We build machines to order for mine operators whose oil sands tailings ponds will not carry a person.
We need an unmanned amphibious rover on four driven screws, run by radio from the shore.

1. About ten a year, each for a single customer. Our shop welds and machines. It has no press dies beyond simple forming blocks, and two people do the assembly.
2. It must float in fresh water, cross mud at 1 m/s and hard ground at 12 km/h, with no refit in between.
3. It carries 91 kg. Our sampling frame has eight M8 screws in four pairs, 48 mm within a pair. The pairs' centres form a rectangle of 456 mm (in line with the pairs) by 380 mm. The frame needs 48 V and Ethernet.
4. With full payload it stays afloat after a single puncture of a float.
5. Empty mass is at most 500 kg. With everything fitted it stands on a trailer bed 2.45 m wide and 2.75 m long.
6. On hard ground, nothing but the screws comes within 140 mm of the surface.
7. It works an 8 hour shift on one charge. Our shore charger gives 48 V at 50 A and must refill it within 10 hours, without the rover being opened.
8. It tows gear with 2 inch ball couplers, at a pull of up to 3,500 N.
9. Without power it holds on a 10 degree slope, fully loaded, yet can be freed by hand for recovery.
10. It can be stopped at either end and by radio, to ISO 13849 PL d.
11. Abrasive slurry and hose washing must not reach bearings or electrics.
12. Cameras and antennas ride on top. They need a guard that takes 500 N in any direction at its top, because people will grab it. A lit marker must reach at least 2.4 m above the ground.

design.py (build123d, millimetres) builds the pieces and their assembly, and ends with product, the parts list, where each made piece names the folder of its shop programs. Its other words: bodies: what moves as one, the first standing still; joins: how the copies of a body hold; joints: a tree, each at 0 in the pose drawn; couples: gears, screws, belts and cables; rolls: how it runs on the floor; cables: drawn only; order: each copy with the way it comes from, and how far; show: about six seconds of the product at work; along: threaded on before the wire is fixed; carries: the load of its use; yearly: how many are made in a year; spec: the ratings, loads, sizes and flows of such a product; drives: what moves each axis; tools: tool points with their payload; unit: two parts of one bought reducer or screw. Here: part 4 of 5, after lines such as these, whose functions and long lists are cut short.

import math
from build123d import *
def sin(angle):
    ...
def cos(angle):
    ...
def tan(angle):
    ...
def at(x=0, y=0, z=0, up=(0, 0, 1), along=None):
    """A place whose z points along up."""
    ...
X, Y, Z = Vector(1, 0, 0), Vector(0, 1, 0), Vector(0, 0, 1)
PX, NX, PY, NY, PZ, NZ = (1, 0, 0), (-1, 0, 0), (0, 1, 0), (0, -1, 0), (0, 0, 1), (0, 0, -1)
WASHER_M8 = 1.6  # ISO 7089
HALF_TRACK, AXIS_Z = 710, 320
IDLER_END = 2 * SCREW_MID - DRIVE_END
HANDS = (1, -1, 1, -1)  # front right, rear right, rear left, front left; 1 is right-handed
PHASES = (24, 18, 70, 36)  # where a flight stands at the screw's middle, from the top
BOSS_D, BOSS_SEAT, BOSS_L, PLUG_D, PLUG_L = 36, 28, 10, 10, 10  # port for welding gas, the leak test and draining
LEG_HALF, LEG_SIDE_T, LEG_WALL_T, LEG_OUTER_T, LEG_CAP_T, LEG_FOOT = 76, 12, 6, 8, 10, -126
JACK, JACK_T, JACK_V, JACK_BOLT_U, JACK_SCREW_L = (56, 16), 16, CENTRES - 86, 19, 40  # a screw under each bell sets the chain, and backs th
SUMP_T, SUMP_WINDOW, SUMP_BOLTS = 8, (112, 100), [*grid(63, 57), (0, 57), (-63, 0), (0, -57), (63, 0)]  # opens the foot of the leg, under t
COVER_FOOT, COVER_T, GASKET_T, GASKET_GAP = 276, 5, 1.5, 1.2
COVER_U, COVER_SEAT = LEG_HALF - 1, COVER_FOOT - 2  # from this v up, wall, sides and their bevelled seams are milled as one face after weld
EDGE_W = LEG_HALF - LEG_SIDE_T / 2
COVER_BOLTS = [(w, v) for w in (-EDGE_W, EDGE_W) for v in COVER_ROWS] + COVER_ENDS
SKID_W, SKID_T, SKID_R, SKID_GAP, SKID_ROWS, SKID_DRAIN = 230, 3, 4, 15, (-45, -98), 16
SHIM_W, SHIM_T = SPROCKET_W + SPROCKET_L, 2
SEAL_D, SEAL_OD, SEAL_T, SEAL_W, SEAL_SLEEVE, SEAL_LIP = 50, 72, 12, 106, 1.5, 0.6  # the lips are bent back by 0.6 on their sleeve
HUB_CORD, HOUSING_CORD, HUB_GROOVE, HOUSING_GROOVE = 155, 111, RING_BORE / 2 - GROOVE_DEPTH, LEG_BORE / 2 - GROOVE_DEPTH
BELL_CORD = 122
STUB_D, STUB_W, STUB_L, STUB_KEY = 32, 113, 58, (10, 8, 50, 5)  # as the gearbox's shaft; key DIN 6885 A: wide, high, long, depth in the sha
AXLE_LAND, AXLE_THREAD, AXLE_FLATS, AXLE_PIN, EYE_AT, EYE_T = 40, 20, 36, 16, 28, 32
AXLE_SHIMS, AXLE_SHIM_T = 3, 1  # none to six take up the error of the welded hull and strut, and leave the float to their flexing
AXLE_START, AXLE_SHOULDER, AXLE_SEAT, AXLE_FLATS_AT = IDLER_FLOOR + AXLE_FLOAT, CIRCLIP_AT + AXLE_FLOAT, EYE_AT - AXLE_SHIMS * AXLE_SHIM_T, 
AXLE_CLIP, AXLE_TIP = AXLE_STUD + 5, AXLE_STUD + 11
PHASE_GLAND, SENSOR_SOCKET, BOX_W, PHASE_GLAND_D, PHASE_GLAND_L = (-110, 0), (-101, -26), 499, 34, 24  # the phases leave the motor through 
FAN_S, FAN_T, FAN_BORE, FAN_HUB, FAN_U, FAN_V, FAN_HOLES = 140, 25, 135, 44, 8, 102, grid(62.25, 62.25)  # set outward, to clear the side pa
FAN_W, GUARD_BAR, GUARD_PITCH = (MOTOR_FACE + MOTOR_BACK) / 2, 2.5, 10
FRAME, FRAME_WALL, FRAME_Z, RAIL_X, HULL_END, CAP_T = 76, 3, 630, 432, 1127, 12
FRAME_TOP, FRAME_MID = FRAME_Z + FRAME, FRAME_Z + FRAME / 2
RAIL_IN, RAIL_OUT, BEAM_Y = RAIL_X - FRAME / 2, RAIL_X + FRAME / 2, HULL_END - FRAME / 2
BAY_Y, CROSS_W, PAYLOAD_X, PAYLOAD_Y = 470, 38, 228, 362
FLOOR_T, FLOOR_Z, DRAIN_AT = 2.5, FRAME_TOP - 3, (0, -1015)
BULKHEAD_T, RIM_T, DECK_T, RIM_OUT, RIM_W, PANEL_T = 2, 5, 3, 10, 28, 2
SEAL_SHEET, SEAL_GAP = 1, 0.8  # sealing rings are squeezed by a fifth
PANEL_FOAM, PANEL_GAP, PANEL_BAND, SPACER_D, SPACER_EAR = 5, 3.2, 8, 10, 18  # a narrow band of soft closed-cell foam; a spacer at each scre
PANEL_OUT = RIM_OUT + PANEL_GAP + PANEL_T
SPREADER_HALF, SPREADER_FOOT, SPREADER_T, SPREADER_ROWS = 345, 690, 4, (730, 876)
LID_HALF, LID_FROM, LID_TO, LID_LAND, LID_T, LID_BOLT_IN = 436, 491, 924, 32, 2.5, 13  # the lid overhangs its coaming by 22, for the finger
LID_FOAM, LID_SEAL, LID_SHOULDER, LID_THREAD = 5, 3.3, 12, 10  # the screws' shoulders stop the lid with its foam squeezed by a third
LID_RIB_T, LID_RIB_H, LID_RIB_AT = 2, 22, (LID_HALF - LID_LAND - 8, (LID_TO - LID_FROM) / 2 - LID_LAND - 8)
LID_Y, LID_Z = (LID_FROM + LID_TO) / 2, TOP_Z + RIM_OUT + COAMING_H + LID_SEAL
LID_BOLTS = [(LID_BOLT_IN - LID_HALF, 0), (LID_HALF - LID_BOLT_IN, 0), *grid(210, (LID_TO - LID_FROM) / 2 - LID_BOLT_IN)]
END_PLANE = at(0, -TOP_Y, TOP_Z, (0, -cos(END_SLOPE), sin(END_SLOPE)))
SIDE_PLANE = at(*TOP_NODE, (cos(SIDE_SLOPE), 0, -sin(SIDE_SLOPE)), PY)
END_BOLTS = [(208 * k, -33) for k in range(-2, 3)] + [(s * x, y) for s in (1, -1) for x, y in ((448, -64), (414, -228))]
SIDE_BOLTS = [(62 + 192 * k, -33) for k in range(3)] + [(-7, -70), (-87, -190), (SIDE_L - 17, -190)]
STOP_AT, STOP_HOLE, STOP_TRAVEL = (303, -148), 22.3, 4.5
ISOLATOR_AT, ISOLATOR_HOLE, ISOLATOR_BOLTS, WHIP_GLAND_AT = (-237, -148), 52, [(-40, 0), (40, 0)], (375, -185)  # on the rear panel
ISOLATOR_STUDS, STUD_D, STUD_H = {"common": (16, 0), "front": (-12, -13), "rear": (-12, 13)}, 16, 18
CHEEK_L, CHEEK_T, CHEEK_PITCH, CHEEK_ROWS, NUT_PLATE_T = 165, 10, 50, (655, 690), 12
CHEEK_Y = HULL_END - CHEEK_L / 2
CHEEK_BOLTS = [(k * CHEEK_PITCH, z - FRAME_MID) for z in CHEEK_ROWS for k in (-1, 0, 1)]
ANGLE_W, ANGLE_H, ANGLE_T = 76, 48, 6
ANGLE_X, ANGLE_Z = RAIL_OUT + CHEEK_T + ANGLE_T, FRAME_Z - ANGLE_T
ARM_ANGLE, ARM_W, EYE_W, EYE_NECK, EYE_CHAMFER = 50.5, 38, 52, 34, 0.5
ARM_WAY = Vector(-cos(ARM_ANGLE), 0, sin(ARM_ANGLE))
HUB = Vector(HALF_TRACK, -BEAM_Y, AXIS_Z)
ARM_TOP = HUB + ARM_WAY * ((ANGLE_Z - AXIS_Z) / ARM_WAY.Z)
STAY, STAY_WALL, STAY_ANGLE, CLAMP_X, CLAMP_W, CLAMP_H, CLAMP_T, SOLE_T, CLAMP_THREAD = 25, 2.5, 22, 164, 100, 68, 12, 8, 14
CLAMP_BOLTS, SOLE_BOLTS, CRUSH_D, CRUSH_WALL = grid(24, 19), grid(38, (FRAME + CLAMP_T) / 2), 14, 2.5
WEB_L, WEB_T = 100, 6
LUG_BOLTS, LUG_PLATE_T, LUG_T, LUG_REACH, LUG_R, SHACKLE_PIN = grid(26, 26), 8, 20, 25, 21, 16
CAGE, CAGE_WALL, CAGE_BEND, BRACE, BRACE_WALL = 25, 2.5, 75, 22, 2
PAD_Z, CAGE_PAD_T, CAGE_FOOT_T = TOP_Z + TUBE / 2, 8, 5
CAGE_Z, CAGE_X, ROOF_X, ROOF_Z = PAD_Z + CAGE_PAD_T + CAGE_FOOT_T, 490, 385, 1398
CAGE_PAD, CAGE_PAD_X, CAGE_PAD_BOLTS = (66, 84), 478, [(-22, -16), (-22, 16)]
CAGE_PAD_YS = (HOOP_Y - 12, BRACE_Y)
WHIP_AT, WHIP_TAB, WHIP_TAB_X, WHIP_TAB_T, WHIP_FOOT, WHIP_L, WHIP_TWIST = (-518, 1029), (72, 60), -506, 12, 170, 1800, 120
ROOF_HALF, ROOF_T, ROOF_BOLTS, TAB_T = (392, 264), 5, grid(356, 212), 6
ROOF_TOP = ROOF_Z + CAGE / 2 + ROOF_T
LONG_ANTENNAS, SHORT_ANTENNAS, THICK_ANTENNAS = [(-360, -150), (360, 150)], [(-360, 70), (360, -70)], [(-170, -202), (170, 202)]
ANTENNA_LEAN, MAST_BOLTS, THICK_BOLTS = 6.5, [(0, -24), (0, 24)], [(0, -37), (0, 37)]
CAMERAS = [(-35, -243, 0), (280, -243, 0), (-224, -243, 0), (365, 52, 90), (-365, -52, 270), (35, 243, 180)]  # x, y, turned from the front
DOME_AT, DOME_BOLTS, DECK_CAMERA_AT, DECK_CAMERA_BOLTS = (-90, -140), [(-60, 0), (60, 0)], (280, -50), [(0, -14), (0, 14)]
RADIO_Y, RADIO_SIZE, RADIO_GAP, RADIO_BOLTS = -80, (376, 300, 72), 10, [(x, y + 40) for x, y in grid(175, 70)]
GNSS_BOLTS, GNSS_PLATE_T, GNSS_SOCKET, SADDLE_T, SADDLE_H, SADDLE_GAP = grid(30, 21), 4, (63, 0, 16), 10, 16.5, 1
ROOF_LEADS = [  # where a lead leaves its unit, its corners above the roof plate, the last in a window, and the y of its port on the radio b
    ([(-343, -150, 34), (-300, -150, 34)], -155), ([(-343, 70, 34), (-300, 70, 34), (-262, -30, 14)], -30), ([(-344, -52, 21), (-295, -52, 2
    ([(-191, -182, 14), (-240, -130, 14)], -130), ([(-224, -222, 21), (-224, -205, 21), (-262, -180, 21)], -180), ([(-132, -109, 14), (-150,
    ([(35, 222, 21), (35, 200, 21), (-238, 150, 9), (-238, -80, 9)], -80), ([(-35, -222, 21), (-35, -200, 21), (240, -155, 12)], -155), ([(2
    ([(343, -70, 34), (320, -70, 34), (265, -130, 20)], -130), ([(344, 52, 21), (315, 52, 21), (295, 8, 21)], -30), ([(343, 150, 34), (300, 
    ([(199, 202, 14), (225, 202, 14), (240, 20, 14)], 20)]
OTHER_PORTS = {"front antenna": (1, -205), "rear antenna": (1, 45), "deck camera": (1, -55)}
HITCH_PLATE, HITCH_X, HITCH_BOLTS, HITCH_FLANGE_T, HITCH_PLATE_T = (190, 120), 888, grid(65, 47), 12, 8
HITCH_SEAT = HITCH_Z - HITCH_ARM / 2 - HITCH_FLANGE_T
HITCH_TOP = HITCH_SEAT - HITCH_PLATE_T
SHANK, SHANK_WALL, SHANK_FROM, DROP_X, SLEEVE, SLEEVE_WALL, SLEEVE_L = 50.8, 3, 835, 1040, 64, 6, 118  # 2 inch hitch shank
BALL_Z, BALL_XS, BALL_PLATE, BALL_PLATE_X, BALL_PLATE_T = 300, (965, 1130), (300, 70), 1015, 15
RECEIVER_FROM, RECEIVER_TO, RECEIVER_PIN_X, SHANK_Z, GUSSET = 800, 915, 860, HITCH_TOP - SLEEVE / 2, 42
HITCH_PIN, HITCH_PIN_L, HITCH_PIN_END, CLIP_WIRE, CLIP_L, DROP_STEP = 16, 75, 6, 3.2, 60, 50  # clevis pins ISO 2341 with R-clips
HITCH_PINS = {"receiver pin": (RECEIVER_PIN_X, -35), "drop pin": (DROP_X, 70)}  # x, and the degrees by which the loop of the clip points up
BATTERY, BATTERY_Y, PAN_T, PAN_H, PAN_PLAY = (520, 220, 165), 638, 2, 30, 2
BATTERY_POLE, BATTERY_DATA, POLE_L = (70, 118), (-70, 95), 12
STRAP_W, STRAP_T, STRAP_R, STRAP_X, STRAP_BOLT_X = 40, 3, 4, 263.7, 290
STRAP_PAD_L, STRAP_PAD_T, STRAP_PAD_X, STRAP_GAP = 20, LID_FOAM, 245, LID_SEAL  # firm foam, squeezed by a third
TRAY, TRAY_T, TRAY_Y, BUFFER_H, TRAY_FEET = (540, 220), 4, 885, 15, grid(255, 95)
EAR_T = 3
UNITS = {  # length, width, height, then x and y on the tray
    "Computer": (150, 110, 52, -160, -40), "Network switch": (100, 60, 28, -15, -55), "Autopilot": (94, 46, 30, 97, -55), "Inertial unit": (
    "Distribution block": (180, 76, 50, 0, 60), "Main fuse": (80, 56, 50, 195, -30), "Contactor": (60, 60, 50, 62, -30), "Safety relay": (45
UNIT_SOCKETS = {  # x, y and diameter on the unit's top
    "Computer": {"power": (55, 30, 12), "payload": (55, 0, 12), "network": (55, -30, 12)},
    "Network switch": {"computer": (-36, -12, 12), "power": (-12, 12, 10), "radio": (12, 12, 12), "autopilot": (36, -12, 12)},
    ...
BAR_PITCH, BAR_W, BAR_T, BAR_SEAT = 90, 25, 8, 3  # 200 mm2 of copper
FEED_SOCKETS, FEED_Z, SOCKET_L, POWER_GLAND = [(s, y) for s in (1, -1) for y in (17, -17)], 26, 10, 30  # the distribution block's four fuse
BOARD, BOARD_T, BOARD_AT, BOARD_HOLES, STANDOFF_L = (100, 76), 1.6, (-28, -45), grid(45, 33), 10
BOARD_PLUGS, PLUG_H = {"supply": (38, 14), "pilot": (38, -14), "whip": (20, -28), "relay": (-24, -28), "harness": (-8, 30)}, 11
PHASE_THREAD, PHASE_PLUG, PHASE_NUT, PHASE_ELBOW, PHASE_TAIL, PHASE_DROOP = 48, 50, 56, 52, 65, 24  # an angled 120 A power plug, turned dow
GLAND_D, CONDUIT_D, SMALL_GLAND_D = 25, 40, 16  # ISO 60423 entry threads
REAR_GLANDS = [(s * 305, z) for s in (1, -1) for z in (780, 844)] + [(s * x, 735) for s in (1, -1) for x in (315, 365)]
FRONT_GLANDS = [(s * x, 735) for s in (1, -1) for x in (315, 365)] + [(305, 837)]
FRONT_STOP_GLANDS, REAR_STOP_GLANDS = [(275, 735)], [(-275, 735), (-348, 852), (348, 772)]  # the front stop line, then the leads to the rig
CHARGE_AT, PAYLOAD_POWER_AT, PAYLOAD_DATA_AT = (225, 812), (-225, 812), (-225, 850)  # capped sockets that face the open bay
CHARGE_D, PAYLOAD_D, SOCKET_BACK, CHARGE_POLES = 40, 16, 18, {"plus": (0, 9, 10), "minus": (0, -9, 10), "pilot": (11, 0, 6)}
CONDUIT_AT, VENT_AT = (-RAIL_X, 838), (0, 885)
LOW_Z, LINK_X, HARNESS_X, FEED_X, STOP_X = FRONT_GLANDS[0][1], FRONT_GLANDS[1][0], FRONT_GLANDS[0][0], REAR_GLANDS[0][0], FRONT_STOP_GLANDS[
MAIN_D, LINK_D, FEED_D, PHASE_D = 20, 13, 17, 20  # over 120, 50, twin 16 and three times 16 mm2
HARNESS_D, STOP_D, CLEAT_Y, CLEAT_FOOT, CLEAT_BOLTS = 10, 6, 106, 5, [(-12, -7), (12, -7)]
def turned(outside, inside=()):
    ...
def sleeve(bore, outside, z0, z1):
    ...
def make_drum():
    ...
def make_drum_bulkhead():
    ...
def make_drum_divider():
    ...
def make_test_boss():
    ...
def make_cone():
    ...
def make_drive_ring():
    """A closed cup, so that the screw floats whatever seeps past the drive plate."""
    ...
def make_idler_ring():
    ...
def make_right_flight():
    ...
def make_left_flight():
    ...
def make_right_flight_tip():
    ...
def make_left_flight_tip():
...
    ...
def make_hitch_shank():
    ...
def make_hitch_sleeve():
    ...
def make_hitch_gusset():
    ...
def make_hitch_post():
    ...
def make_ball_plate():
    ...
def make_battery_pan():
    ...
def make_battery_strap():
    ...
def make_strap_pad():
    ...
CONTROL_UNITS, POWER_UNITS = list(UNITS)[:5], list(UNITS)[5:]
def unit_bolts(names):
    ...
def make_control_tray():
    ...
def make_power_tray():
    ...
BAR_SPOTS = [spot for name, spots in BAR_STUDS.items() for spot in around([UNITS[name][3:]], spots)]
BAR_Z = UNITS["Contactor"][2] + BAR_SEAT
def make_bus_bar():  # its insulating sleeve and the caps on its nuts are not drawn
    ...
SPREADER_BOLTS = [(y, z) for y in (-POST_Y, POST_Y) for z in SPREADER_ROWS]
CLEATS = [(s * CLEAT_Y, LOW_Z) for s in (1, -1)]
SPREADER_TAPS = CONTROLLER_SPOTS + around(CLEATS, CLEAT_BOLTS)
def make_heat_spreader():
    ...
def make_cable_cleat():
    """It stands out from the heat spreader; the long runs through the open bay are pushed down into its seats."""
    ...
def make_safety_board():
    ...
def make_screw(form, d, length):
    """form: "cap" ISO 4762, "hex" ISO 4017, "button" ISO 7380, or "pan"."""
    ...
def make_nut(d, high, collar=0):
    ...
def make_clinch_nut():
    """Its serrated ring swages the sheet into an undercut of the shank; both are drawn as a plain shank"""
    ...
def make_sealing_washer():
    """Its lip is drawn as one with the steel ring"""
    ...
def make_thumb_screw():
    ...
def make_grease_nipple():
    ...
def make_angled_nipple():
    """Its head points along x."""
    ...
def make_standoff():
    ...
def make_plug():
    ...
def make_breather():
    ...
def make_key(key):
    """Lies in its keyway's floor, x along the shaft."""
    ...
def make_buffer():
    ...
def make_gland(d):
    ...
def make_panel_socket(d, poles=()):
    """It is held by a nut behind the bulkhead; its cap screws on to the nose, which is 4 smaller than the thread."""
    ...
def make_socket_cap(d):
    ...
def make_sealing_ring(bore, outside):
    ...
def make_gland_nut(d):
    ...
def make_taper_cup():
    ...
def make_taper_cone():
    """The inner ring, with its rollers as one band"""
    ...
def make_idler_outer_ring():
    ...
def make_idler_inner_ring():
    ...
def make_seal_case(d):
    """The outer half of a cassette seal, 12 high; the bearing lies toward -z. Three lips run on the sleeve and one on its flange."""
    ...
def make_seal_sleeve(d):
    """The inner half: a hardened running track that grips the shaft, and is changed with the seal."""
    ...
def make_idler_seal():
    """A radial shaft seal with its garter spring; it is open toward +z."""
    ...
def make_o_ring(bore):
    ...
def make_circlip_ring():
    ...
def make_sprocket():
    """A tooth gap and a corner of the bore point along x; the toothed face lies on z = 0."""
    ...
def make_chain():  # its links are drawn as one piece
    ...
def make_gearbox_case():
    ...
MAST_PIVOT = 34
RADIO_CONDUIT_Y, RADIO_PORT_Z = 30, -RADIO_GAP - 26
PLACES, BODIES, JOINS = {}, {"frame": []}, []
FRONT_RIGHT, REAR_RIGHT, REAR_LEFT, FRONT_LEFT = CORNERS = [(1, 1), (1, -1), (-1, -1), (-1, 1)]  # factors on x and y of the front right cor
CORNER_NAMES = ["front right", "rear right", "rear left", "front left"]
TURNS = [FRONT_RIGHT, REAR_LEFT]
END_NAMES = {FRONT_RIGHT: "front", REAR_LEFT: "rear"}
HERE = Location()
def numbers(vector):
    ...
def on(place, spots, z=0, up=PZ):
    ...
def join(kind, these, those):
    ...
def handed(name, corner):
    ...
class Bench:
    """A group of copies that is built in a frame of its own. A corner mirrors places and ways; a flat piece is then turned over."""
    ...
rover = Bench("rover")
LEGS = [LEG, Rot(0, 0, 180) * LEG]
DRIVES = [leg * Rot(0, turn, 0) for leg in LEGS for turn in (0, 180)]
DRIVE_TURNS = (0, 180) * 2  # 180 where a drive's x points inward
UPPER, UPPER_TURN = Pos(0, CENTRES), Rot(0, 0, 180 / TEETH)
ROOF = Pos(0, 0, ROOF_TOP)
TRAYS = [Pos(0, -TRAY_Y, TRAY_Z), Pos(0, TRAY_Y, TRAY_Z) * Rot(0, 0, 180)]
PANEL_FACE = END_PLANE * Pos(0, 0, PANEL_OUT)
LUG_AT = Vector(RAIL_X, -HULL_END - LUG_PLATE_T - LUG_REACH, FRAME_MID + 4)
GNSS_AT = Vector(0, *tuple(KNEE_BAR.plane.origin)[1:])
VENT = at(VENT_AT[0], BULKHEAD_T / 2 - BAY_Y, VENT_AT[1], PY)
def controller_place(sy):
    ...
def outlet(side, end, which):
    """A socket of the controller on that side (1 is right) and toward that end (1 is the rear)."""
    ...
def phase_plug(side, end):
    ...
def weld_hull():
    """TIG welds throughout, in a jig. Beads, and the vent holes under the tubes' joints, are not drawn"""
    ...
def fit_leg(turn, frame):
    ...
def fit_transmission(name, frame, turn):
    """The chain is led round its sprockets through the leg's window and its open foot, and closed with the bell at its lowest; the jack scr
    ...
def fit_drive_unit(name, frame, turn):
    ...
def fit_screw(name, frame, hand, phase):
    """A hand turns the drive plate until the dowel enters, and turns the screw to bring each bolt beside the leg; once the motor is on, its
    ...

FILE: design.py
def fit_strut(name, corner):
    fixed, strut, lug = (Bench(f"{name} {what}", corner=corner) for what in ("corner", "strut", "tow lug"))
    cheek = at(RAIL_OUT + CHEEK_T, -CHEEK_Y, FRAME_MID, PX)
    bracket = Bench("whip bracket", corner=corner) if corner == REAR_LEFT else fixed
    side = bracket.put("Corner cheek", cheek * Pos(0, 0, -CHEEK_T / 2), flat=True, way=PX)
    if corner == REAR_LEFT:
        bracket.put("Whip tab", Pos(WHIP_TAB_X, WHIP_AT[1], FRAME_TOP + WHIP_TAB_T / 2), corner=FRONT_RIGHT, weld=side)
        fixed.take(bracket, PX, 100)
    fixed.fasten("Button screw M8x25", on(cheek, CHEEK_BOLTS[3:]))
    fixed.put("Inner clamp", at(CLAMP_X, FRAME + CLAMP_T / 2 - HULL_END, CLAMP_Z, NY), flat=True, way=NZ)
    fixed.put("Beam sleeve", *[at(CLAMP_X + x, -HULL_END, CLAMP_Z + z, PZ, PY) for x, z in CLAMP_BOLTS], way=NY)
    fixed.put("Outer clamp", at(CLAMP_X, -HULL_END - CLAMP_T / 2, CLAMP_Z, NY), flat=True, way=NY)
    fixed.fasten("Cap screw M8x100", on(at(CLAMP_X, -HULL_END - CLAMP_T, CLAMP_Z, NY), CLAMP_BOLTS), 120)
    hub_face = at(HALF_TRACK, -IDLER_END, AXIS_Z, NY, -ARM_WAY)
    axle = fixed.fasten("Axle", [hub_face], 100)  # greased, it slides in by hand
    for k in range(AXLE_SHIMS):
        fixed.fasten("Axle shim", [hub_face * Pos(0, 0, AXLE_SEAT + (k + 0.5) * AXLE_SHIM_T)], 100)
    arm = strut.put("Strut arm", STRUT_ARM.place)
    strut.put("Strut eye", at(*HUB, NY, ARM_WAY), way=-ARM_WAY, weld=arm)
    angle = strut.put("Corner angle", at(ANGLE_X, -CHEEK_Y, ANGLE_Z, PY, NX), flat=True, weld=arm)
    strut.put("Strut web", at(*(ARM_TOP + Y * EYE_T / 2 - ARM_WAY * WEB_T / 2 / tan(ARM_ANGLE)), Y.cross(-ARM_WAY), PY), flat=True, way=PY, weld=arm + angle)
    stay = strut.put("Strut stay", STRUT_STAY.place, way=NY, weld=arm)
    strut.put("Stay sole", Pos(CLAMP_X, -BEAM_Y, FRAME_Z - SOLE_T / 2), weld=stay)
    fixed.take(strut, NY)
    fixed.fasten("Button screw M8x30", on(cheek, CHEEK_BOLTS[:3], ANGLE_T))
    fixed.fasten("Cap screw M6x20", on(Pos(CLAMP_X, -BEAM_Y), SOLE_BOLTS, FRAME_Z - SOLE_T, NZ))
    fixed.fasten("Washer M20", [at(*(HUB - Y * EYE_T / 2), NY)])
    fixed.fasten("Lock nut M20", [at(*(HUB - Y * (EYE_T / 2 + 3)), NY)])
    join("clamp", axle, fixed.put("Axle clip", hub_face * Pos(0, 0, AXLE_CLIP), way=ARM_WAY, travel=CLIP_L))
    face = at(RAIL_X, -HULL_END - LUG_PLATE_T, FRAME_MID, NY)
    base = lug.put("Lug plate", face * Pos(0, 0, -LUG_PLATE_T / 2))
    lug.put("Tow lug", at(*LUG_AT, PX, NY), way=NY, weld=base)
    fixed.take(lug, NY)
    fixed.fasten("Button screw M8x20", on(face, LUG_BOLTS))
    pin, turn = at(corner[0] * corner[1] * LUG_AT.X, LUG_AT.Y, LUG_AT.Z, PX), (corner[1], corner[1])
    fixed.put("Shackle", pin, body=f"{name} shackle", corner=turn, way=NY)
    fixed.fasten("Shackle pin", [pin], 70, body=f"{name} shackle", corner=turn)
    rover.steps += fixed.steps


def close_leg(frame):
    leg, face, foot = Bench("leg", frame), at(COVER_U, 0, 0, PX, NZ), at(0, LEG_FOOT, 0, NY)
    for gasket, cover, place, thick, bolts in (("Cover gasket", "Leg cover", face, COVER_T, COVER_BOLTS), ("Sump gasket", "Sump cover", foot, SUMP_T, SUMP_BOLTS)):
        leg.fasten(gasket, [place * Pos(0, 0, GASKET_GAP / 2)], 100)
        leg.fasten(cover, [place * Pos(0, 0, GASKET_GAP + thick / 2)], 100)
        leg.fasten("Button screw M5x16", on(place, bolts, GASKET_GAP + thick))
    leg.fasten("Screw plug M10", [foot * Pos(0, 0, GASKET_GAP + SUMP_T)])
    leg.put("Skid", way=NY, travel=145)
    for s in (1, -1):
        leg.fasten("Button screw M6x12", [at(s * (LEG_HALF + SKID_T), v, w, (s, 0, 0)) for v in SKID_ROWS for w in (-EDGE_W, EDGE_W)])
    rover.steps += leg.steps


def pin_hitch(name):
    """A pin through a square tube and its sleeve, with its washer and clip."""
    x, angle = HITCH_PINS[name]
    loop = Vector(cos(angle), 0, sin(angle))
    head = at(x, SLEEVE / 2, SHANK_Z, PY, -loop)
    pin = rover.fasten("Hitch pin", [head], 100, body=name)
    rover.fasten("Washer M16", [at(x, -SLEEVE / 2, SHANK_Z, NY)], body=name)
    join("clamp", pin, rover.put("Hitch clip", head * Pos(0, 0, HITCH_PIN_END - HITCH_PIN_L), body=name, way=loop, travel=CLIP_L))


def fit_hitch():
    mount, arm, drop = Bench("hitch mount"), Bench("hitch arm"), Bench("ball mount")
    mount.put("Hitch plate", Pos(HITCH_X, 0, HITCH_TOP + HITCH_PLATE_T / 2), weld=mount.put("Hitch receiver", HITCH_RECEIVER.place))
    rover.take(mount, PX, 400)
    rover.fasten("Hex bolt M10x35", on(Pos(HITCH_X, 0), HITCH_BOLTS, HITCH_SEAT + HITCH_FLANGE_T))
    rover.fasten("Lock nut M10", on(Pos(HITCH_X, 0), HITCH_BOLTS, HITCH_TOP, NZ))
    shank = arm.put("Hitch shank", HITCH_SHANK.place)
    sleeve_ = arm.put("Hitch sleeve", HITCH_SLEEVE.place, way=PX, weld=shank)
    arm.put("Hitch gusset", at(DROP_X - SLEEVE / 2, 0, SHANK_Z - SHANK / 2, NY), way=NZ, weld=shank + sleeve_)
    rover.take(arm, PX, 400)
    pin_hitch("receiver pin")
    post = drop.put("Hitch post", HITCH_POST.place)
    drop.put("Ball plate", Pos(BALL_PLATE_X, 0, BALL_Z - BALL_PLATE_T / 2), way=NZ, weld=post)
    drop.fasten("Tow ball", [Pos(x, 0, BALL_Z) for x in BALL_XS], 60)
    drop.fasten("Lock nut M20", [at(x, 0, BALL_Z - BALL_PLATE_T, NZ) for x in BALL_XS])
    rover.take(drop, path=[(0, 0, -125), (350, 0, 0)])
    pin_hitch("drop pin")


def fit_gland(bench, size, place, path):
    bench.unit([f"Gland M{size}", f"Gland ring M{size}"], place, way=Plane(place).z_dir, travel=30)
    bench.put(f"Gland nut M{size}", place, path=path)


def on_bulkhead(x, z):
    return at(x, BULKHEAD_T / 2 - BAY_Y, z, PY)


def rib_place(plane, sill):
    return plane * at(0, sill[0][1], PANEL_OUT - PANEL_T, PY)


def fit_panel(bench, panel, gasket, plane, bolts, way):
    out = Plane(plane).z_dir
    bench.put(gasket, plane * Pos(0, 0, RIM_OUT + PANEL_GAP / 2), flat=True, way=way)
    bench.put("Panel spacer", *on(plane, bolts, RIM_OUT), way=out, travel=10)
    bench.take(panel, way, 120)
    bench.fasten("Button screw M5x12", on(plane, bolts, PANEL_OUT))


def fit_side_panel(name, corner):
    side, panel = Bench(name, corner=corner), Bench(f"{name} side panel", corner=corner)
    sheet = panel.put("Side panel", SIDE_PLANE * Pos(0, 0, PANEL_OUT - PANEL_T / 2), flat=True)
    panel.put("Side panel rib", rib_place(SIDE_PLANE, SIDE_SILL), flat=True, way=NX, weld=sheet)
    fit_panel(side, panel, "Side gasket", SIDE_PLANE, SIDE_BOLTS, PX)
    rover.steps += side.steps


def fit_bay(turn, frame, piece, units, glands, sockets):
    tray, bay = Bench(piece.lower(), frame), Bench("bay", corner=turn)
    bay.fasten("Breather", [VENT])
    for spots, size in glands:
        for x, z in spots:
            fit_gland(bay, size, on_bulkhead(x, z), [(0, -110, 0), (80, 0, 0), (0, 0, 300)] if size == CONDUIT_D else [(0, -80, 0), (0, 0, 300)])
    for name, kind, spot in sockets:
        place = on_bulkhead(*spot)
        bay.fasten(f"{kind} socket ring", [place])
        bay.fasten(name, [place])
        bay.put(f"{kind} socket nut", place, path=[(0, -90, 0), (0, 0, 300)])
        bay.fasten(f"{kind} socket cap", [place])
    bay.fasten("Screw plug M10", [at(*DRAIN_AT, FLOOR_Z - FLOOR_T - BOSS_L, NZ)])
    tray.put(piece, Pos(0, 0, -TRAY_T / 2))
    tray.put("Rubber buffer", *on(HERE, TRAY_FEET, -TRAY_T - BUFFER_H), way=NZ)
    tray.fasten("Cap screw M6x10", on(HERE, TRAY_FEET))
    for name in units:
        tray.put(name, Pos(*UNITS[name][3:]))
    tray.fasten("Cap screw M4x8", on(HERE, unit_bolts(units), EAR_T))
    if units == POWER_UNITS:
        tray.put("Bus bar", *[at(*tuple((Vector(a) + Vector(b)) / 2)[:2], BAR_Z + BAR_T / 2, along=Vector(b) - Vector(a)) for a, b in zip(BAR_SPOTS[::2], BAR_SPOTS[1::2])])
        tray.fasten("Washer M8", on(HERE, BAR_SPOTS, BAR_Z + BAR_T))
        tray.fasten("Nut M8", on(HERE, BAR_SPOTS, BAR_Z + BAR_T + WASHER_M8))
        tray.fasten("Standoff M3x10", on(Pos(*BOARD_AT), BOARD_HOLES))
        tray.put("Safety board", Pos(*BOARD_AT, STANDOFF_L))
        tray.fasten("Pan screw M3x6", on(Pos(*BOARD_AT), BOARD_HOLES, STANDOFF_L + BOARD_T))
    bay.take(tray, path=[(0, 0, 35), (0, 180, 0), (0, 0, 250)])
    bay.fasten("Sealing washer M6", on(Pos(0, -TRAY_Y), TRAY_FEET, FLOOR_Z - FLOOR_T, NZ))
    bay.fasten("Cap screw M6x10", on(Pos(0, -TRAY_Y), TRAY_FEET, FLOOR_Z - FLOOR_T - SEAL_SHEET, NZ))
    panel, out = Bench(f"{piece.lower()} panel", corner=turn), Plane(END_PLANE).z_dir
    sheet = panel.put("Rear panel" if units == POWER_UNITS else "Front panel", PANEL_FACE * Pos(0, 0, -PANEL_T / 2))
    panel.put("End panel rib", rib_place(END_PLANE, END_SILL), way=-out, weld=sheet)  # stitch-welded
    panel.unit(["Stop button body", "Stop button ring", ("Stop button head", HERE, f"{END_NAMES[turn]} stop")], PANEL_FACE * Pos(*STOP_AT), way=out)
    panel.put("Stop button nut", PANEL_FACE * Pos(*STOP_AT), way=-out)
    panel.put("Stop button contacts", PANEL_FACE * Pos(*STOP_AT), way=-out)
    if units == POWER_UNITS:
        fit_gland(panel, SMALL_GLAND_D, PANEL_FACE * Pos(*WHIP_GLAND_AT), [-out * 100])
        panel.unit(["Isolator", ("Isolator seal", Pos(0, 0, -PANEL_T - SEAL_GAP / 2), None), ("Isolator knob", HERE, "isolator")], PANEL_FACE * Pos(*ISOLATOR_AT), way=-out)
        panel.fasten("Button screw M5x10", on(PANEL_FACE * Pos(*ISOLATOR_AT), ISOLATOR_BOLTS))
    fit_panel(bay, panel, "End gasket", END_PLANE, END_BOLTS, out)
    bank = Bench(f"{'right' if turn[0] > 0 else 'left'} controllers", corner=turn)
    face = at(RAIL_IN - SPREADER_T, up=NX, along=NY)
    bank.put("Heat spreader", face * Pos(0, 0, -SPREADER_T / 2))
    bank.put("Motor controller", *[controller_place(s) for s in (-1, 1)], way=NX)
    bank.put("Cable cleat", *on(face, CLEATS), way=NX)
    bank.fasten("Cap screw M4x10", on(face, SPREADER_TAPS, CLEAT_FOOT))
    bay.take(bank, path=[(-150, 0, 0), (0, 0, -400)])
    bay.fasten("Cap screw M6x16", on(face, SPREADER_BOLTS))
    for end in (-1, 1):
        bay.fasten("Phase plug", [phase_plug(1, end)])
    rover.steps += bay.steps

def fit_cage():
    cage, hoops = Bench("cage"), {}
    hoops[1] = cage.put("Hoop", HOOP_PLANE.location)
    bars = {turn: cage.put("Knee bar", KNEE_BAR.place, corner=turn, way=(-turn[0], 0, 0)) + cage.put("Roof bar", ROOF_BAR.place, corner=turn, way=(-turn[0], 0, 0)) for turn in TURNS}
    hoops[-1] = cage.put("Hoop", HOOP_PLANE.location, corner=REAR_LEFT, way=PX)
    join("weld", hoops[1] + hoops[-1], bars[FRONT_RIGHT] + bars[REAR_LEFT])
    for corner in CORNERS:
        braces = [cage.put(handed(piece, corner), member.place, corner=corner, way=-member.plane.x_dir, weld=hoops[corner[0]])[0] for piece, member in (("knee brace", KNEE_BRACE), ("roof brace", ROOF_BRACE))]
        for y, tubes in zip(CAGE_PAD_YS, (hoops[corner[0]], braces)):
            cage.put("Cage foot", Pos(CAGE_PAD_X, -y, CAGE_Z - CAGE_FOOT_T / 2), corner=corner, way=NZ, weld=tubes)
        cage.put("Roof tab", Pos(*ROOF_BOLTS[3], ROOF_TOP - ROOF_T - TAB_T / 2), corner=corner, weld=hoops[corner[0]])
    roof, under = Bench("roof", ROOF), Pos(0, 0, -ROOF_T)
    roof.put("Roof plate", Pos(0, 0, -ROOF_T / 2))
    radio = Pos(0, RADIO_Y) * under
    roof.unit(["Radio box", *[("Stub antenna", Pos(x, 25 - RADIO_SIZE[1] / 2, -RADIO_GAP - RADIO_SIZE[2]), None) for x in (75, 107, 150)]], radio, way=NZ)
    roof.unit(["Deck camera", "Deck camera dome"], Pos(*DECK_CAMERA_AT) * under, way=NZ)
    roof.fasten("Cap screw M6x16", on(HERE, RADIO_SPOTS))
    roof.fasten("Cap screw M5x12", on(HERE, DECK_CAMERA_SPOTS))
    for x, y, turn in CAMERAS:
        roof.unit(["Camera", "Camera lens"], Pos(x, y) * Rot(0, 0, turn))
    roof.unit(["Dome camera", "Dome camera lens"], Pos(*DOME_AT))
    roof.put("Thick antenna", *on(HERE, THICK_ANTENNAS))
    for spots, rod, lean in ((LONG_ANTENNAS, "Long antenna", ANTENNA_LEAN), (SHORT_ANTENNAS, "Short antenna", 0)):
        mast = Pos(0, 0, MAST_PIVOT) * Rot(0, lean, 0)
        for spot in spots:
            roof.unit(["Mast mount", ("Mast ferrule", mast, None)], Pos(*spot))
            roof.fasten(rod, [Pos(*spot) * mast])
    roof.fasten("Cap screw M5x10", on(HERE, ROOF_TAPS, 4))
    cage.take(roof)
    cage.fasten("Cap screw M6x12", on(ROOF, ROOF_BOLTS))
    for turn in TURNS:
        bar, centre = Bench("antenna"), Pos(0, turn[1] * GNSS_AT.Y, GNSS_AT.Z)
        for way in (NZ, PZ):
            bar.put("Saddle", *[centre * at(x, up=PX, along=(0, way[2], 0)) for x, _ in GNSS_BOLTS[:2]], way=way)
        bar.put("Antenna plate", centre * Pos(0, 0, SADDLE_H + GNSS_PLATE_T / 2))
        bar.unit(["Satellite antenna body", "Satellite antenna bumper", "Satellite antenna radome"], centre * Pos(0, 0, SADDLE_H + GNSS_PLATE_T))
        bar.fasten("Cap screw M5x45", on(centre, GNSS_BOLTS, -SADDLE_H, NZ), 60)
        cage.steps += bar.steps
    rover.take(cage)
    for corner in CORNERS:
        rover.fasten("Button screw M6x12", [spot for y in CAGE_PAD_YS for spot in on(Pos(CAGE_PAD_X, -y, CAGE_Z), CAGE_PAD_BOLTS)], 25, corner=corner)
    rover.unit(["Whip base", "Whip"], Pos(*WHIP_AT, FRAME_TOP + WHIP_TAB_T))


def close_bay(turn):
    bay, strap, lid = Bench("bay", corner=turn), Bench(f"{END_NAMES[turn]} battery strap", corner=turn), Bench(f"{END_NAMES[turn]} lid", Pos(0, -LID_Y, LID_Z), corner=turn)
    bay.put("Battery", Pos(0, -turn[1] * BATTERY_Y, FLOOR_Z + PAN_T), corner=FRONT_RIGHT, travel=260)
    band = strap.put("Battery strap", at(0, -BATTERY_Y, FLOOR_Z, NY))
    join("glue", band, strap.put("Strap pad", *[Pos(s * STRAP_PAD_X, -BATTERY_Y, FLOOR_Z + PAN_T + BATTERY[2] + STRAP_GAP / 2) for s in (1, -1)], way=NZ, travel=200))
    bay.take(strap, travel=260)
    bay.fasten("Cap screw M6x12", [Pos(s * STRAP_BOLT_X, -BATTERY_Y, FLOOR_Z + STRAP_T) for s in (1, -1)])
    top = lid.put("Lid", Pos(0, 0, LID_T / 2))
    lid.put("Lid rib", *[at(0, s * LID_RIB_AT[1], -LID_RIB_H / 2, PY) for s in (1, -1)], way=NZ, weld=top)
    lid.put("Lid cross rib", *[at(s * LID_RIB_AT[0], 0, -LID_RIB_H / 2, PX) for s in (1, -1)], way=NZ, weld=top)
    join("glue", top, lid.put("Lid gasket", Pos(0, 0, -LID_FOAM / 2), way=NZ))  # self-adhesive
    bay.take(lid, travel=50)
    bay.fasten("Thumb screw M6", on(Pos(0, -LID_Y), LID_BOLTS, LID_Z + LID_T))
    rover.steps += bay.steps


weld_hull()
for turn, frame in zip(TURNS, LEGS):
    fit_leg(turn, frame)
fit_bay(FRONT_RIGHT, TRAYS[0], "Control tray", CONTROL_UNITS, [(FRONT_GLANDS, GLAND_D), (FRONT_STOP_GLANDS, SMALL_GLAND_D), ([CONDUIT_AT], CONDUIT_D)], [("Payload data socket", "Payload", PAYLOAD_DATA_AT)])
fit_bay(REAR_LEFT, TRAYS[1], "Power tray", POWER_UNITS, [(REAR_GLANDS, GLAND_D), (REAR_STOP_GLANDS, SMALL_GLAND_D)], [("Payload power socket", "Payload", PAYLOAD_POWER_AT), ("Charge socket", "Charge", CHARGE_AT)])
for name, corner in zip(CORNER_NAMES, CORNERS):
    fit_side_panel(name, corner)
for name, frame, turn in zip(CORNER_NAMES, DRIVES, DRIVE_TURNS):
    fit_transmission(name, frame, turn)
for name, frame, hand, phase, corner in zip(CORNER_NAMES, DRIVES, HANDS, PHASES, CORNERS):
    fit_screw(name, frame, hand, phase)
    fit_strut(name, corner)
for name, frame, turn in zip(CORNER_NAMES, DRIVES, DRIVE_TURNS):
    fit_drive_unit(name, frame, turn)
for frame in LEGS:
    close_leg(frame)
fit_hitch()
fit_cage()
for turn in TURNS:
    close_bay(turn)


# Cables
# Their plugs and lugs, and the ties on the cage, are not drawn, and a twin or screened lead is one cable

CABLES, BEND = [], 3.3  # radius of a bend, in diameters
REAR_FACE = Rot(0, 0, 180) * PANEL_FACE
ISOLATOR = REAR_FACE * Pos(*ISOLATOR_AT)
RED, BLACK, ORANGE, BLUE = "red rubber", "black rubber", "orange rubber", "blue rubber"


def cable(d, finish, *corners):
    """Straight runs from corner to corner, with the corners rounded."""
    points, r = [Vector(c) for c in corners], BEND * d
    ways = [(b - a).normalized() for a, b in zip(points, points[1:])]
    through = [(points[0], ways[0])]
    for corner, a, b in zip(points[1:], ways, ways[1:]):
        turn, inward = a.get_angle(b), (b - a * a.dot(b)).normalized()
        start, steps = corner - a * r * tan(turn / 2), math.ceil(turn / 31)
        through += [(start + a * r * sin(t) + inward * r * (1 - cos(t)), a * cos(t) + inward * sin(t)) for t in (turn * k / steps for k in range(steps + 1))]
    CABLES.append({"d": d, "finish": finish, "through": [["frame", numbers(p), numbers(way)] for p, way in [*through, (points[-1], ways[-1])]]})


def leave(place, length):
    """The mouth of a socket, and the first corner in front of it."""
    return [place.position, (place * Pos(0, 0, length)).position]


def mouth(name, which):
    if name == "Safety board":
        return (TRAYS[1] * Pos(*BOARD_AT) * Pos(*BOARD_PLUGS[which], STANDOFF_L + BOARD_T + PLUG_H)).position
    x, y, d = UNIT_SOCKETS[name][which]
    return (TRAYS[name in POWER_UNITS] * Pos(*UNITS[name][3:]) * Pos(x, y, UNITS[name][2] + (STUD_H if d == STUD_D else SOCKET_L))).position


def rising(name, which, z):
    point = mouth(name, which)
    return [point, Vector(point.X, point.Y, z)]


def arch(d, finish, a, b, z):
    cable(d, finish, *rising(*a, z), *rising(*b, z)[::-1])


def lug(stud, way, length):
    """A lug leaves its stud sideways."""
    return [stud + Vector(way) * STUD_D / 2, stud + Vector(way) * (STUD_D / 2 + length)]


def stud(name, which):
    return mouth(name, which) - Z * STUD_H / 2


def pole(side, end):
    return Vector(side * (BATTERY[0] / 2 + POLE_L), end * BATTERY_Y + BATTERY_POLE[0], FLOOR_Z + PAN_T + BATTERY_POLE[1])


def port(side, y, length=30):
    return leave(ROOF * at(side * (RADIO_SIZE[0] / 2 + SOCKET_L), y, RADIO_PORT_Z - ROOF_T, (side, 0, 0)), length)[::-1]


def behind(end, spot, pole=(0, 0)):
    """The back of a socket in the front (-1) or rear (1) bulkhead."""
    return (Rot(0, 0, 90 + 90 * end) * on_bulkhead(*spot) * Pos(*pole[:2], -SOCKET_BACK)).position


def wire_power():
    front, rear, common = ((ISOLATOR * Pos(*ISOLATOR_STUDS[which], -40 - STUD_H / 2)).position for which in ("front", "rear", "common"))
    for side, colour, rest in ((1, RED, [(LINK_X, 900, LOW_Z), (LINK_X, front.Y, front.Z), lug(front, PX, 0)[0]]),
                               (-1, BLACK, [(-LINK_X, 862, LOW_Z), (-LINK_X, 862, 897), *rising("Distribution block", "front minus", 897)[::-1]])):
        start = pole(side, -1)
        cable(LINK_D, colour, start, (side * LINK_X, start.Y, start.Z), (side * LINK_X, start.Y, LOW_Z), *rest)
    cable(LINK_D, RED, pole(1, 1), pole(1, 1) + X * 58, (330, rear.Y, rear.Z), lug(rear, PX, 0)[0])
    cable(LINK_D, BLACK, pole(-1, 1), pole(-1, 1) - X * 72, (-344, 825, 876), *rising("Distribution block", "rear minus", 876)[::-1])
    fuse = lug(stud("Main fuse", "in") + Z * 2, PY, 100)  # this link is long enough to be bolted to the isolator with the panel held off
    cable(MAIN_D, RED, *lug(common, NX, 70), (60, fuse[1].Y, fuse[1].Z - 30), (-120, fuse[1].Y, fuse[1].Z), *fuse[::-1])
    for s, y in FEED_SOCKETS:
        side, start = -s, leave(TRAYS[1] * Pos(*UNITS["Distribution block"][3:]) * at(s * (UNITS["Distribution block"][0] / 2 + SOCKET_L), y, FEED_Z, (s, 0, 0)), 50)
        end = side if y > 0 else -side
        plug, x = leave(outlet(side, end, "supply"), 57)[::-1], side * FEED_X
        z = plug[0].Z
        bend = [(x, 215, z), (side * 247, 135, z), (side * 247, plug[0].Y, z)] if end > 0 else [(x, plug[0].Y + 60, z)]
        cable(FEED_D, ORANGE, *start, (x, start[0].Y, z), *bend, *plug)
    for which, d, colour, x, y, z, unit, socket_ in (("plus", 8, RED, -402, 898, 822, "Main fuse", "charge"), ("minus", 8, BLACK, -386, 880, 822, "Distribution block", "charge"), ("pilot", 4, BLUE, -416, 950, 836, "Safety board", "pilot")):
        start = behind(1, CHARGE_AT, CHARGE_POLES[which])
        cable(d, colour, start, start + Y * 28, (x, start.Y + 28, start.Z), (x, y, start.Z), *rising(unit, socket_, z)[::-1])
    start = behind(1, PAYLOAD_POWER_AT)
    cable(7, ORANGE, start, start + Y * 26, (LINK_X - 8, start.Y + 26, start.Z), (LINK_X - 8, 600, 868), (LINK_X - 8, 825, 868), *rising("Distribution block", "payload", 868)[::-1])


def wire_motors():
    for frame, turn, (side, sy) in zip(DRIVES, DRIVE_TURNS, CORNERS):
        motor = frame * UPPER * Rot(0, 0, turn)
        a, b = (phase_plug(side, -sy) * Pos(PHASE_TAIL, 0, PHASE_ELBOW)).position, (motor * Pos(*PHASE_GLAND, BOX_W - PHASE_GLAND_L)).position
        cable(PHASE_D, BLACK, a, (b.X, a.Y, b.Z), b)
        a, b = outlet(side, -sy, "sensor").position, (motor * Pos(*SENSOR_SOCKET, BOX_W - SOCKET_L)).position
        cable(6, BLACK, a, (a.X, -sy * 425, a.Z), (side * 440, -sy * 425, b.Z), (b.X, -sy * 425, b.Z), b)
        a, b = outlet(side, -sy, "fan").position, (frame * UPPER * Pos(FAN_U * cos(turn), FAN_V + FAN_T / 2, FAN_W - FAN_S / 2)).position
        cable(4, BLACK, a, (a.X, -sy * 412, a.Z), (side * 400, -sy * 412, 800), (side * 462, -sy * 385, 800), (side * 480, -sy * 362, 880), (b.X, -sy * 362, b.Z), b)


def wire_stops():
    relay = "Safety relay"
    arch(4, BLACK, ("Safety board", "relay"), (relay, "supply"), 812)
    arch(5, BLACK, (relay, "contactor"), ("Contactor", "coil"), 824)
    arch(5, RED, ("Main fuse", "brakes"), (relay, "brakes"), 836)
    for face, socket_, z in ((PANEL_FACE, ("Junction box", "stop"), 815), (REAR_FACE, (relay, "rear stop"), 850)):
        start = leave(face * Pos(*STOP_AT) * at(5, 0, -47, NZ), 29)
        cable(STOP_D, BLACK, *start, (start[1].X, start[1].Y * 0.975, z), *rising(*socket_, z)[::-1])
    cable(STOP_D, BLACK, *rising(relay, "front stop", 824), (STOP_X, 890, 824), (STOP_X, 890, LOW_Z), (STOP_X, -835, LOW_Z), (STOP_X, -835, 812), *rising("Junction box", "stop line", 812)[::-1])
    for side, which, z in ((1, "right drives", 850), (-1, "left drives", 858)):
        end = outlet(side, 1, "stop in").position
        cable(7, BLACK, *rising(relay, which, z), (side * 335, 875, z), (end.X, 790, end.Z), end)
        cable(7, BLACK, outlet(side, 1, "stop link").position, outlet(side, -1, "stop link").position)


def wire_controls():
    board = "Safety board"
    arch(5, RED, ("Main fuse", "converter"), ("Converter", "plus"), 860)
    arch(5, BLACK, ("Distribution block", "return"), ("Converter", "minus"), 806)
    arch(8, BLACK, ("Converter", "out"), (board, "supply"), 836)
    gland = REAR_FACE * Pos(*WHIP_GLAND_AT)
    cable(5, BLACK, *rising(board, "whip", 790), (-150, 1000, 750), (gland * Pos(0, 0, -60)).position, (gland * Pos(0, 0, 52)).position, (WHIP_AT[0], 1110, 790), (WHIP_AT[0], 1080, 742), (WHIP_AT[0], WHIP_AT[1] + 11, 742))
    cable(HARNESS_D, BLACK, *rising(board, "harness", 870), (390, 880, 870), (HARNESS_X, 880, LOW_Z), (HARNESS_X, -813, LOW_Z), (HARNESS_X, -813, 825), *rising("Junction box", "harness", 825)[::-1])
    for unit, a, b, z in (("Computer", "power", "computer", 835), ("Network switch", "power", "switch", 822), ("Network switch", "radio", "network", 810), ("Autopilot", "power", "autopilot", 810), ("Inertial unit", "antennas", "antennas", 810)):
        arch(6, BLUE if a == "radio" else BLACK, (unit, a), ("Junction box", b), z)
    arch(6, BLUE, ("Computer", "network"), ("Network switch", "computer"), 806)
    arch(6, BLUE, ("Network switch", "autopilot"), ("Autopilot", "network"), 786)
    arch(6, BLACK, ("Autopilot", "inertial"), ("Inertial unit", "autopilot"), 786)
    start = behind(-1, PAYLOAD_DATA_AT)
    cable(6, BLUE, start, start - Y * 24, (-290, start.Y - 24, start.Z), (-290, -925, start.Z), *rising("Computer", "payload", start.Z)[::-1])
    for end, unit, y, z in ((-1, "Junction box", -775, 806), (1, "Distribution block", 775, 812)):
        start = Vector(BATTERY[0] / 2 + SOCKET_L, end * BATTERY_Y + BATTERY_DATA[0], FLOOR_Z + PAN_T + BATTERY_DATA[1])
        cable(5, BLUE, start, start + X * 18, (start.X + 18, y, start.Z), *rising(unit, "battery", z)[::-1])
    z = FRONT_GLANDS[-1][1]
    cable(9, BLUE, *rising("Autopilot", "right bus", 860), (FEED_X, -880, 860), (FEED_X, -780, z), (FEED_X, -160, z), (270, -110, 815), (270, -70, 800), *leave(outlet(1, -1, "bus in"), 40)[::-1])
    cable(9, BLUE, *rising("Autopilot", "left bus", 860), (-HARNESS_X, -900, 860), (-HARNESS_X, -900, LOW_Z), (-HARNESS_X, -70, LOW_Z), (-292, -70, 824), *leave(outlet(-1, -1, "bus in"), 40)[::-1])
    for side in (1, -1):
        cable(9, BLUE, *leave(outlet(side, -1, "bus out"), 85), *leave(outlet(side, 1, "bus in"), 60)[::-1])
    cable(9, BLUE, *leave(outlet(-1, 1, "bus out"), 40), (-HARNESS_X, 70, LOW_Z), (-HARNESS_X, 775, LOW_Z), (-200, 775, LOW_Z + 80), *rising("Distribution block", "monitor", 826)[::-1])


def wire_roof():
    x, z = CONDUIT_AT
    box = leave(TRAYS[0] * Pos(*UNITS["Junction box"][3:]) * at(-UNITS["Junction box"][0] / 2 - SOCKET_L, 0, UNITS["Junction box"][2] / 2, NX), 90)
    top = port(-1, RADIO_CONDUIT_Y, 122)
    cable(30, BLACK, *box, (x, box[0].Y, z), (x, 416, z), (-412, 412, 1165), (-350, 280, 1358), *top)  # through the posts, then up beside the rear brace
    for corners, y in ROOF_LEADS:
        end = port(math.copysign(1, corners[-1][0]), y, 22)
        cable(5, BLACK, *(Vector(c) + Z * ROOF_TOP for c in corners), (*corners[-1][:2], end[0].Z), *end[corners[-1][1] == y:])
    cable(5, BLACK, (DECK_CAMERA_AT[0] - 22, DECK_CAMERA_AT[1], top[0].Z), (DECK_CAMERA_AT[0] - 40, DECK_CAMERA_AT[1], top[0].Z), *port(*OTHER_PORTS["deck camera"], 18))
    inboard = HOOP_PLANE.z_dir * math.copysign(CAGE / 2 + 3.5, -HOOP_PLANE.z_dir.X)
    for s, which in ((1, "front antenna"), (-1, "rear antenna")):  # tied along the crossbar and the right hoop
        start, bar = GNSS_AT + Vector(GNSS_SOCKET) + Z * (SADDLE_H + GNSS_PLATE_T), GNSS_AT + Z * (CAGE / 2 + 3.5)
        along = [KNEE + RAFTER_WAY * 50 + inboard, EAVE - RAFTER_WAY * 75 + inboard]
        run = [start, start + X * 30, bar + X * 150, bar + X * 385, *along, Vector(345, -235, 1355)]
        cable(6, BLACK, *(Vector(p.X, s * p.Y, p.Z) for p in run), *port(*OTHER_PORTS[which], 100))


wire_power()
wire_motors()
wire_stops()
wire_controls()
wire_roof()


def copies(piece, shape):
    return [place * shape for place in PLACES[piece]]


if __name__ == "__main__":
    assembly = Compound(children=[
        *copies("Drum", make_drum()),  # Drum
        *copies("Drum bulkhead", make_drum_bulkhead()),  # Drum bulkhead
        *copies("Drum divider", make_drum_divider()),  # Drum divider
        *copies("Cone", make_cone()),  # Cone
        *copies("Right flight", make_right_flight()),  # Right flight
        *copies("Left flight", make_left_flight()),  # Left flight
        *copies("Right flight tip", make_right_flight_tip()),  # Right flight tip
        *copies("Left flight tip", make_left_flight_tip()),  # Left flight tip
        *copies("Leg cover", make_leg_cover()),  # Leg cover
        *copies("Sump cover", make_sump_cover()),  # Sump cover
        *copies("Skid", make_skid()),  # Skid
        *copies("Roof plate", make_roof_plate()),  # Roof plate
        *copies("Antenna plate", make_antenna_plate()),  # Antenna plate
        *copies("Battery strap", make_battery_strap()),  # Battery strap
        *copies("Control tray", make_control_tray()),  # Control tray
        *copies("Power tray", make_power_tray()),  # Power tray
        *copies("Heat spreader", make_heat_spreader()),  # Heat spreader
        *copies("Test boss", make_test_boss()),  # Test boss
        *copies("Drive ring", make_drive_ring()),  # Drive ring
        *copies("Idler ring", make_idler_ring()),  # Idler ring
        *copies("Drive plate", make_drive_plate()),  # Drive plate
        *copies("Idler hub", make_idler_hub()),  # Idler hub
        *copies("Seal guard", make_seal_guard()),  # Seal guard
        *copies("Cartridge", make_cartridge()),  # Cartridge
        *copies("Bell", make_bell()),  # Bell
        *copies("Jack block", make_jack_block()),  # Jack block
        *copies("Leg side", make_leg_side()),  # Leg side
        *copies("Mirrored leg side", make_mirrored_leg_side()),  # Mirrored leg side
        *copies("Leg outer wall", make_leg_outer_wall()),  # Leg outer wall
        *copies("Leg inner wall", make_leg_inner_wall()),  # Leg inner wall
        *copies("Leg cap", make_leg_cap()),  # Leg cap
        *copies("Sump frame", make_sump_frame()),  # Sump frame
        *copies("Leg pad", make_leg_pad()),  # Leg pad
        *copies("Strut arm", make_strut_arm()),  # Strut arm
        *copies("Strut stay", make_strut_stay()),  # Strut stay
        *copies("Strut eye", make_strut_eye()),  # Strut eye
        *copies("Strut web", make_strut_web()),  # Strut web
        *copies("Corner angle", make_corner_angle()),  # Corner angle
        *copies("Stay sole", make_stay_sole()),  # Stay sole
        *copies("Lug plate", make_lug_plate()),  # Lug plate
        *copies("Tow lug", make_tow_lug()),  # Tow lug
        *copies("Saddle", make_saddle()),  # Saddle
        *copies("Beam sleeve", make_beam_sleeve()),  # Beam sleeve
        *copies("Hitch doubler", make_hitch_doubler()),  # Hitch doubler
        *copies("Hitch beam", make_hitch_beam()),  # Hitch beam
        *copies("Hitch flange", make_hitch_flange()),  # Hitch flange
        *copies("Lower rail", make_lower_rail()),  # Lower rail
        *copies("End beam", make_end_beam()),  # End beam
        *copies("Cross beam", make_cross_beam()),  # Cross beam
        *copies("Top rail", make_top_rail()),  # Top rail
        *copies("Right corner tube", make_right_corner_tube()),  # Right corner tube
        *copies("Left corner tube", make_left_corner_tube()),  # Left corner tube
        *copies("End tube", make_end_tube()),  # End tube
        *copies("Cross tube", make_cross_tube()),  # Cross tube
        *copies("Bay tube", make_bay_tube()),  # Bay tube
        *copies("Payload rail", make_payload_rail()),  # Payload rail
        *copies("Payload pad", make_payload_pad()),  # Payload pad
        *copies("Rail cap", make_rail_cap()),  # Rail cap
        *copies("Nut plate", make_nut_plate()),  # Nut plate
        *copies("Leg mount", make_leg_mount()),  # Leg mount
        *copies("Post", make_post()),  # Post
        *copies("Cage pad", make_cage_pad()),  # Cage pad
        *copies("Whip tab", make_whip_tab()),  # Whip tab
        *copies("Corner cheek", make_corner_cheek()),  # Corner cheek
        *copies("Outer clamp", make_outer_clamp()),  # Outer clamp
        *copies("Inner clamp", make_inner_clamp()),  # Inner clamp
        *copies("Hoop", make_hoop()),  # Hoop
        *copies("Knee bar", make_knee_bar()),  # Knee bar
        *copies("Roof bar", make_roof_bar()),  # Roof bar
        *copies("Right knee brace", make_right_knee_brace()),  # Right knee brace
        *copies("Left knee brace", make_left_knee_brace()),  # Left knee brace
        *copies("Right roof brace", make_right_roof_brace()),  # Right roof brace
        *copies("Left roof brace", make_left_roof_brace()),  # Left roof brace
        *copies("Cage foot", make_cage_foot()),  # Cage foot
        *copies("Roof tab", make_roof_tab()),  # Roof tab
        *copies("Bay floor", make_bay_floor()),  # Bay floor
        *copies("Battery pan", make_battery_pan()),  # Battery pan
        *copies("Front bulkhead", make_front_bulkhead()),  # Front bulkhead
        *copies("Rear bulkhead", make_rear_bulkhead()),  # Rear bulkhead
        *copies("End rim", make_end_rim()),  # End rim
        *copies("Side rim", make_side_rim()),  # Side rim
        *copies("Deck rim", make_deck_rim()),  # Deck rim
        *copies("Coaming", make_coaming()),  # Coaming
        *copies("Front panel", make_front_panel()),  # Front panel
        *copies("Rear panel", make_rear_panel()),  # Rear panel
        *copies("Side panel", make_side_panel()),  # Side panel
        *copies("End panel rib", make_end_panel_rib()),  # End panel rib
        *copies("Side panel rib", make_side_panel_rib()),  # Side panel rib
        *copies("Lid", make_lid()),  # Lid
        *copies("Lid rib", make_lid_rib()),  # Lid rib
        *copies("Lid cross rib", make_lid_cross_rib()),  # Lid cross rib
        *copies("Hitch plate", make_hitch_plate()),  # Hitch plate
        *copies("Hitch receiver", make_hitch_receiver()),  # Hitch receiver
        *copies("Hitch shank", make_hitch_shank()),  # Hitch shank
        *copies("Hitch sleeve", make_hitch_sleeve()),  # Hitch sleeve
        *copies("Hitch gusset", make_hitch_gusset()),  # Hitch gusset
        *copies("Hitch post", make_hitch_post()),  # Hitch post
        *copies("Ball plate", make_ball_plate()),  # Ball plate
        *copies("Axle", make_axle()),  # Axle
        *copies("Axle shim", make_axle_shim()),  # Axle shim
        *copies("Drive shaft", make_drive_shaft()),  # Drive shaft
        *copies("Jack shaft", make_jack_shaft()),  # Jack shaft
        *copies("Coupling", make_coupling()),  # Coupling
        *copies("End washer", make_end_washer()),  # End washer
        *copies("Fan cradle", make_fan_cradle()),  # Fan cradle
        *copies("Fan cowl", make_fan_cowl()),  # Fan cowl
        *copies("Cover gasket", make_cover_gasket()),  # Cover gasket
        *copies("Sump gasket", make_sump_gasket()),  # Sump gasket
        *copies("Cable cleat", make_cable_cleat()),  # Cable cleat
        *copies("End gasket", make_end_gasket()),  # End gasket
        *copies("Side gasket", make_side_gasket()),  # Side gasket
        *copies("Strap pad", make_strap_pad()),  # Strap pad
        *copies("Lid gasket", make_lid_gasket()),  # Lid gasket
        *copies("Bus bar", make_bus_bar()),  # Bus bar
        *copies("Safety board", make_safety_board()),  # Safety board
        *copies("Cap screw M4x8", make_screw("cap", 4, 8)),  # Cap screw M4x8
        *copies("Cap screw M4x10", make_screw("cap", 4, 10)),  # Cap screw M4x10
        *copies("Cap screw M5x10", make_screw("cap", 5, 10)),  # Cap screw M5x10
        *copies("Cap screw M5x12", make_screw("cap", 5, 12)),  # Cap screw M5x12
        *copies("Cap screw M5x45", make_screw("cap", 5, 45)),  # Cap screw M5x45
        *copies("Cap screw M6x10", make_screw("cap", 6, 10)),  # Cap screw M6x10
        *copies("Cap screw M6x12", make_screw("cap", 6, 12)),  # Cap screw M6x12
        *copies("Cap screw M6x16", make_screw("cap", 6, 16)),  # Cap screw M6x16
        *copies("Cap screw M6x20", make_screw("cap", 6, 20)),  # Cap screw M6x20
        *copies("Cap screw M8x25", make_screw("cap", 8, 25)),  # Cap screw M8x25
        *copies("Cap screw M8x30", make_screw("cap", 8, 30)),  # Cap screw M8x30
        *copies("Cap screw M8x100", make_screw("cap", 8, 100)),  # Cap screw M8x100
        *copies("Cap screw M10x30", make_screw("cap", 10, 30)),  # Cap screw M10x30
        *copies("Hex bolt M8x30", make_screw("hex", 8, 30)),  # Hex bolt M8x30
        *copies("Hex bolt M8x40", make_screw("hex", 8, JACK_SCREW_L)),  # Hex bolt M8x40
        *copies("Hex bolt M10x25", make_screw("hex", 10, 25)),  # Hex bolt M10x25
        *copies("Hex bolt M10x35", make_screw("hex", 10, 35)),  # Hex bolt M10x35
        *copies("Hex bolt M12x25", make_screw("hex", 12, 25)),  # Hex bolt M12x25
        *copies("Button screw M5x10", make_screw("button", 5, 10)),  # Button screw M5x10
        *copies("Button screw M5x12", make_screw("button", 5, 12)),  # Button screw M5x12
        *copies("Button screw M5x16", make_screw("button", 5, 16)),  # Button screw M5x16
        *copies("Button screw M6x12", make_screw("button", 6, 12)),  # Button screw M6x12
        *copies("Button screw M8x20", make_screw("button", 8, 20)),  # Button screw M8x20
        *copies("Button screw M8x25", make_screw("button", 8, 25)),  # Button screw M8x25
        *copies("Button screw M8x30", make_screw("button", 8, 30)),  # Button screw M8x30
        *copies("Pan screw M3x6", make_screw("pan", 3, 6)),  # Pan screw M3x6
        *copies("Tapping screw 4.2x38", make_screw("pan", 4.2, 38)),  # Tapping screw 4.2x38
        *copies("Jam nut M8", make_nut(8, 4)),  # Jam nut M8

        *copies("Nut M8", make_nut(8, 6.8)),  # Nut M8
        *copies("Lock nut M10", make_nut(10, 8.4, 11.4)),  # Lock nut M10
        *copies("Lock nut M20", make_nut(20, 18, 24)),  # Lock nut M20
        *copies("Washer M8", sleeve(8.4, 16, 0, WASHER_M8)),  # Washer M8
        *copies("Washer M16", sleeve(17, 30, 0, 3)),  # Washer M16
        *copies("Washer M20", sleeve(21, 37, 0, 3)),  # Washer M20
        *copies("Panel spacer", sleeve(5.3, SPACER_D, 0, PANEL_GAP)),  # Panel spacer
        *copies("Dowel 8x20", turned([(4, 0, 0.5), (4, 20, 0.5)])),  # Dowel 8x20
        *copies("Clinch nut M6", make_clinch_nut()),  # Clinch nut M6
        *copies("Sealing washer M6", make_sealing_washer()),  # Sealing washer M6
        *copies("Hub O-ring", make_o_ring(HUB_CORD)),  # Hub O-ring
        *copies("Housing O-ring", make_o_ring(HOUSING_CORD)),  # Housing O-ring
        *copies("Bell O-ring", make_o_ring(BELL_CORD)),  # Bell O-ring
        *copies("Thumb screw M6", make_thumb_screw()),  # Thumb screw M6
        *copies("Standoff M3x10", make_standoff()),  # Standoff M3x10
        *copies("Screw plug M10", make_plug()),  # Screw plug M10
        *copies("Breather", make_breather()),  # Breather
        *copies("Grease nipple", make_grease_nipple()),  # Grease nipple
        *copies("Angled grease nipple", make_angled_nipple()),  # Angled grease nipple
        *copies("Coupling key", make_key(STUB_KEY)),  # Coupling key
        *copies("Shim ring", sleeve(40.1, 50, 0, SHIM_T)),  # Shim ring
        *copies("Circlip", make_circlip_ring()),  # Circlip
        *copies("Rubber buffer", make_buffer()),  # Rubber buffer
        *copies("Gland M16", make_gland(SMALL_GLAND_D)),  # Gland M16
        *copies("Gland ring M16", make_sealing_ring(SMALL_GLAND_D, SMALL_GLAND_D + 5)),  # Gland ring M16
        *copies("Gland nut M16", make_gland_nut(SMALL_GLAND_D)),  # Gland nut M16
        *copies("Gland M25", make_gland(GLAND_D)),  # Gland M25
        *copies("Gland ring M25", make_sealing_ring(GLAND_D, GLAND_D + 5)),  # Gland ring M25
        *copies("Gland nut M25", make_gland_nut(GLAND_D)),  # Gland nut M25
        *copies("Gland M40", make_gland(CONDUIT_D)),  # Gland M40
        *copies("Gland ring M40", make_sealing_ring(CONDUIT_D, CONDUIT_D + 5)),  # Gland ring M40
        *copies("Gland nut M40", make_gland_nut(CONDUIT_D)),  # Gland nut M40
        *copies("Charge socket", make_panel_socket(CHARGE_D, CHARGE_POLES.values())),  # Charge socket
        *copies("Charge socket ring", make_sealing_ring(CHARGE_D, CHARGE_D + 5)),  # Charge socket ring
        *copies("Charge socket nut", make_gland_nut(CHARGE_D)),  # Charge socket nut
        *copies("Charge socket cap", make_socket_cap(CHARGE_D)),  # Charge socket cap
        *copies("Payload power socket", make_panel_socket(PAYLOAD_D)),  # Payload power socket
        *copies("Payload data socket", make_panel_socket(PAYLOAD_D)),  # Payload data socket
        *copies("Payload socket ring", make_sealing_ring(PAYLOAD_D, PAYLOAD_D + 5)),  # Payload socket ring
        *copies("Payload socket nut", make_gland_nut(PAYLOAD_D)),  # Payload socket nut
        *copies("Payload socket cap", make_socket_cap(PAYLOAD_D)),  # Payload socket cap
        *copies("Taper bearing cup", make_taper_cup()),  # Taper bearing cup
        *copies("Taper bearing cone", make_taper_cone()),  # Taper bearing cone
        *copies("Idler bearing outer ring", make_idler_outer_ring()),  # Idler bearing outer ring
        *copies("Idler bearing inner ring", make_idler_inner_ring()),  # Idler bearing inner ring
        *copies("Drive seal", make_seal_case(SEAL_D)),  # Drive seal
        *copies("Drive seal sleeve", make_seal_sleeve(SEAL_D)),  # Drive seal sleeve
        *copies("Idler seal", make_idler_seal()),  # Idler seal
        *copies("Sprocket", make_sprocket()),  # Sprocket
        *copies("Chain", make_chain()),  # Chain
        *copies("Gearbox case", make_gearbox_case()),  # Gearbox case
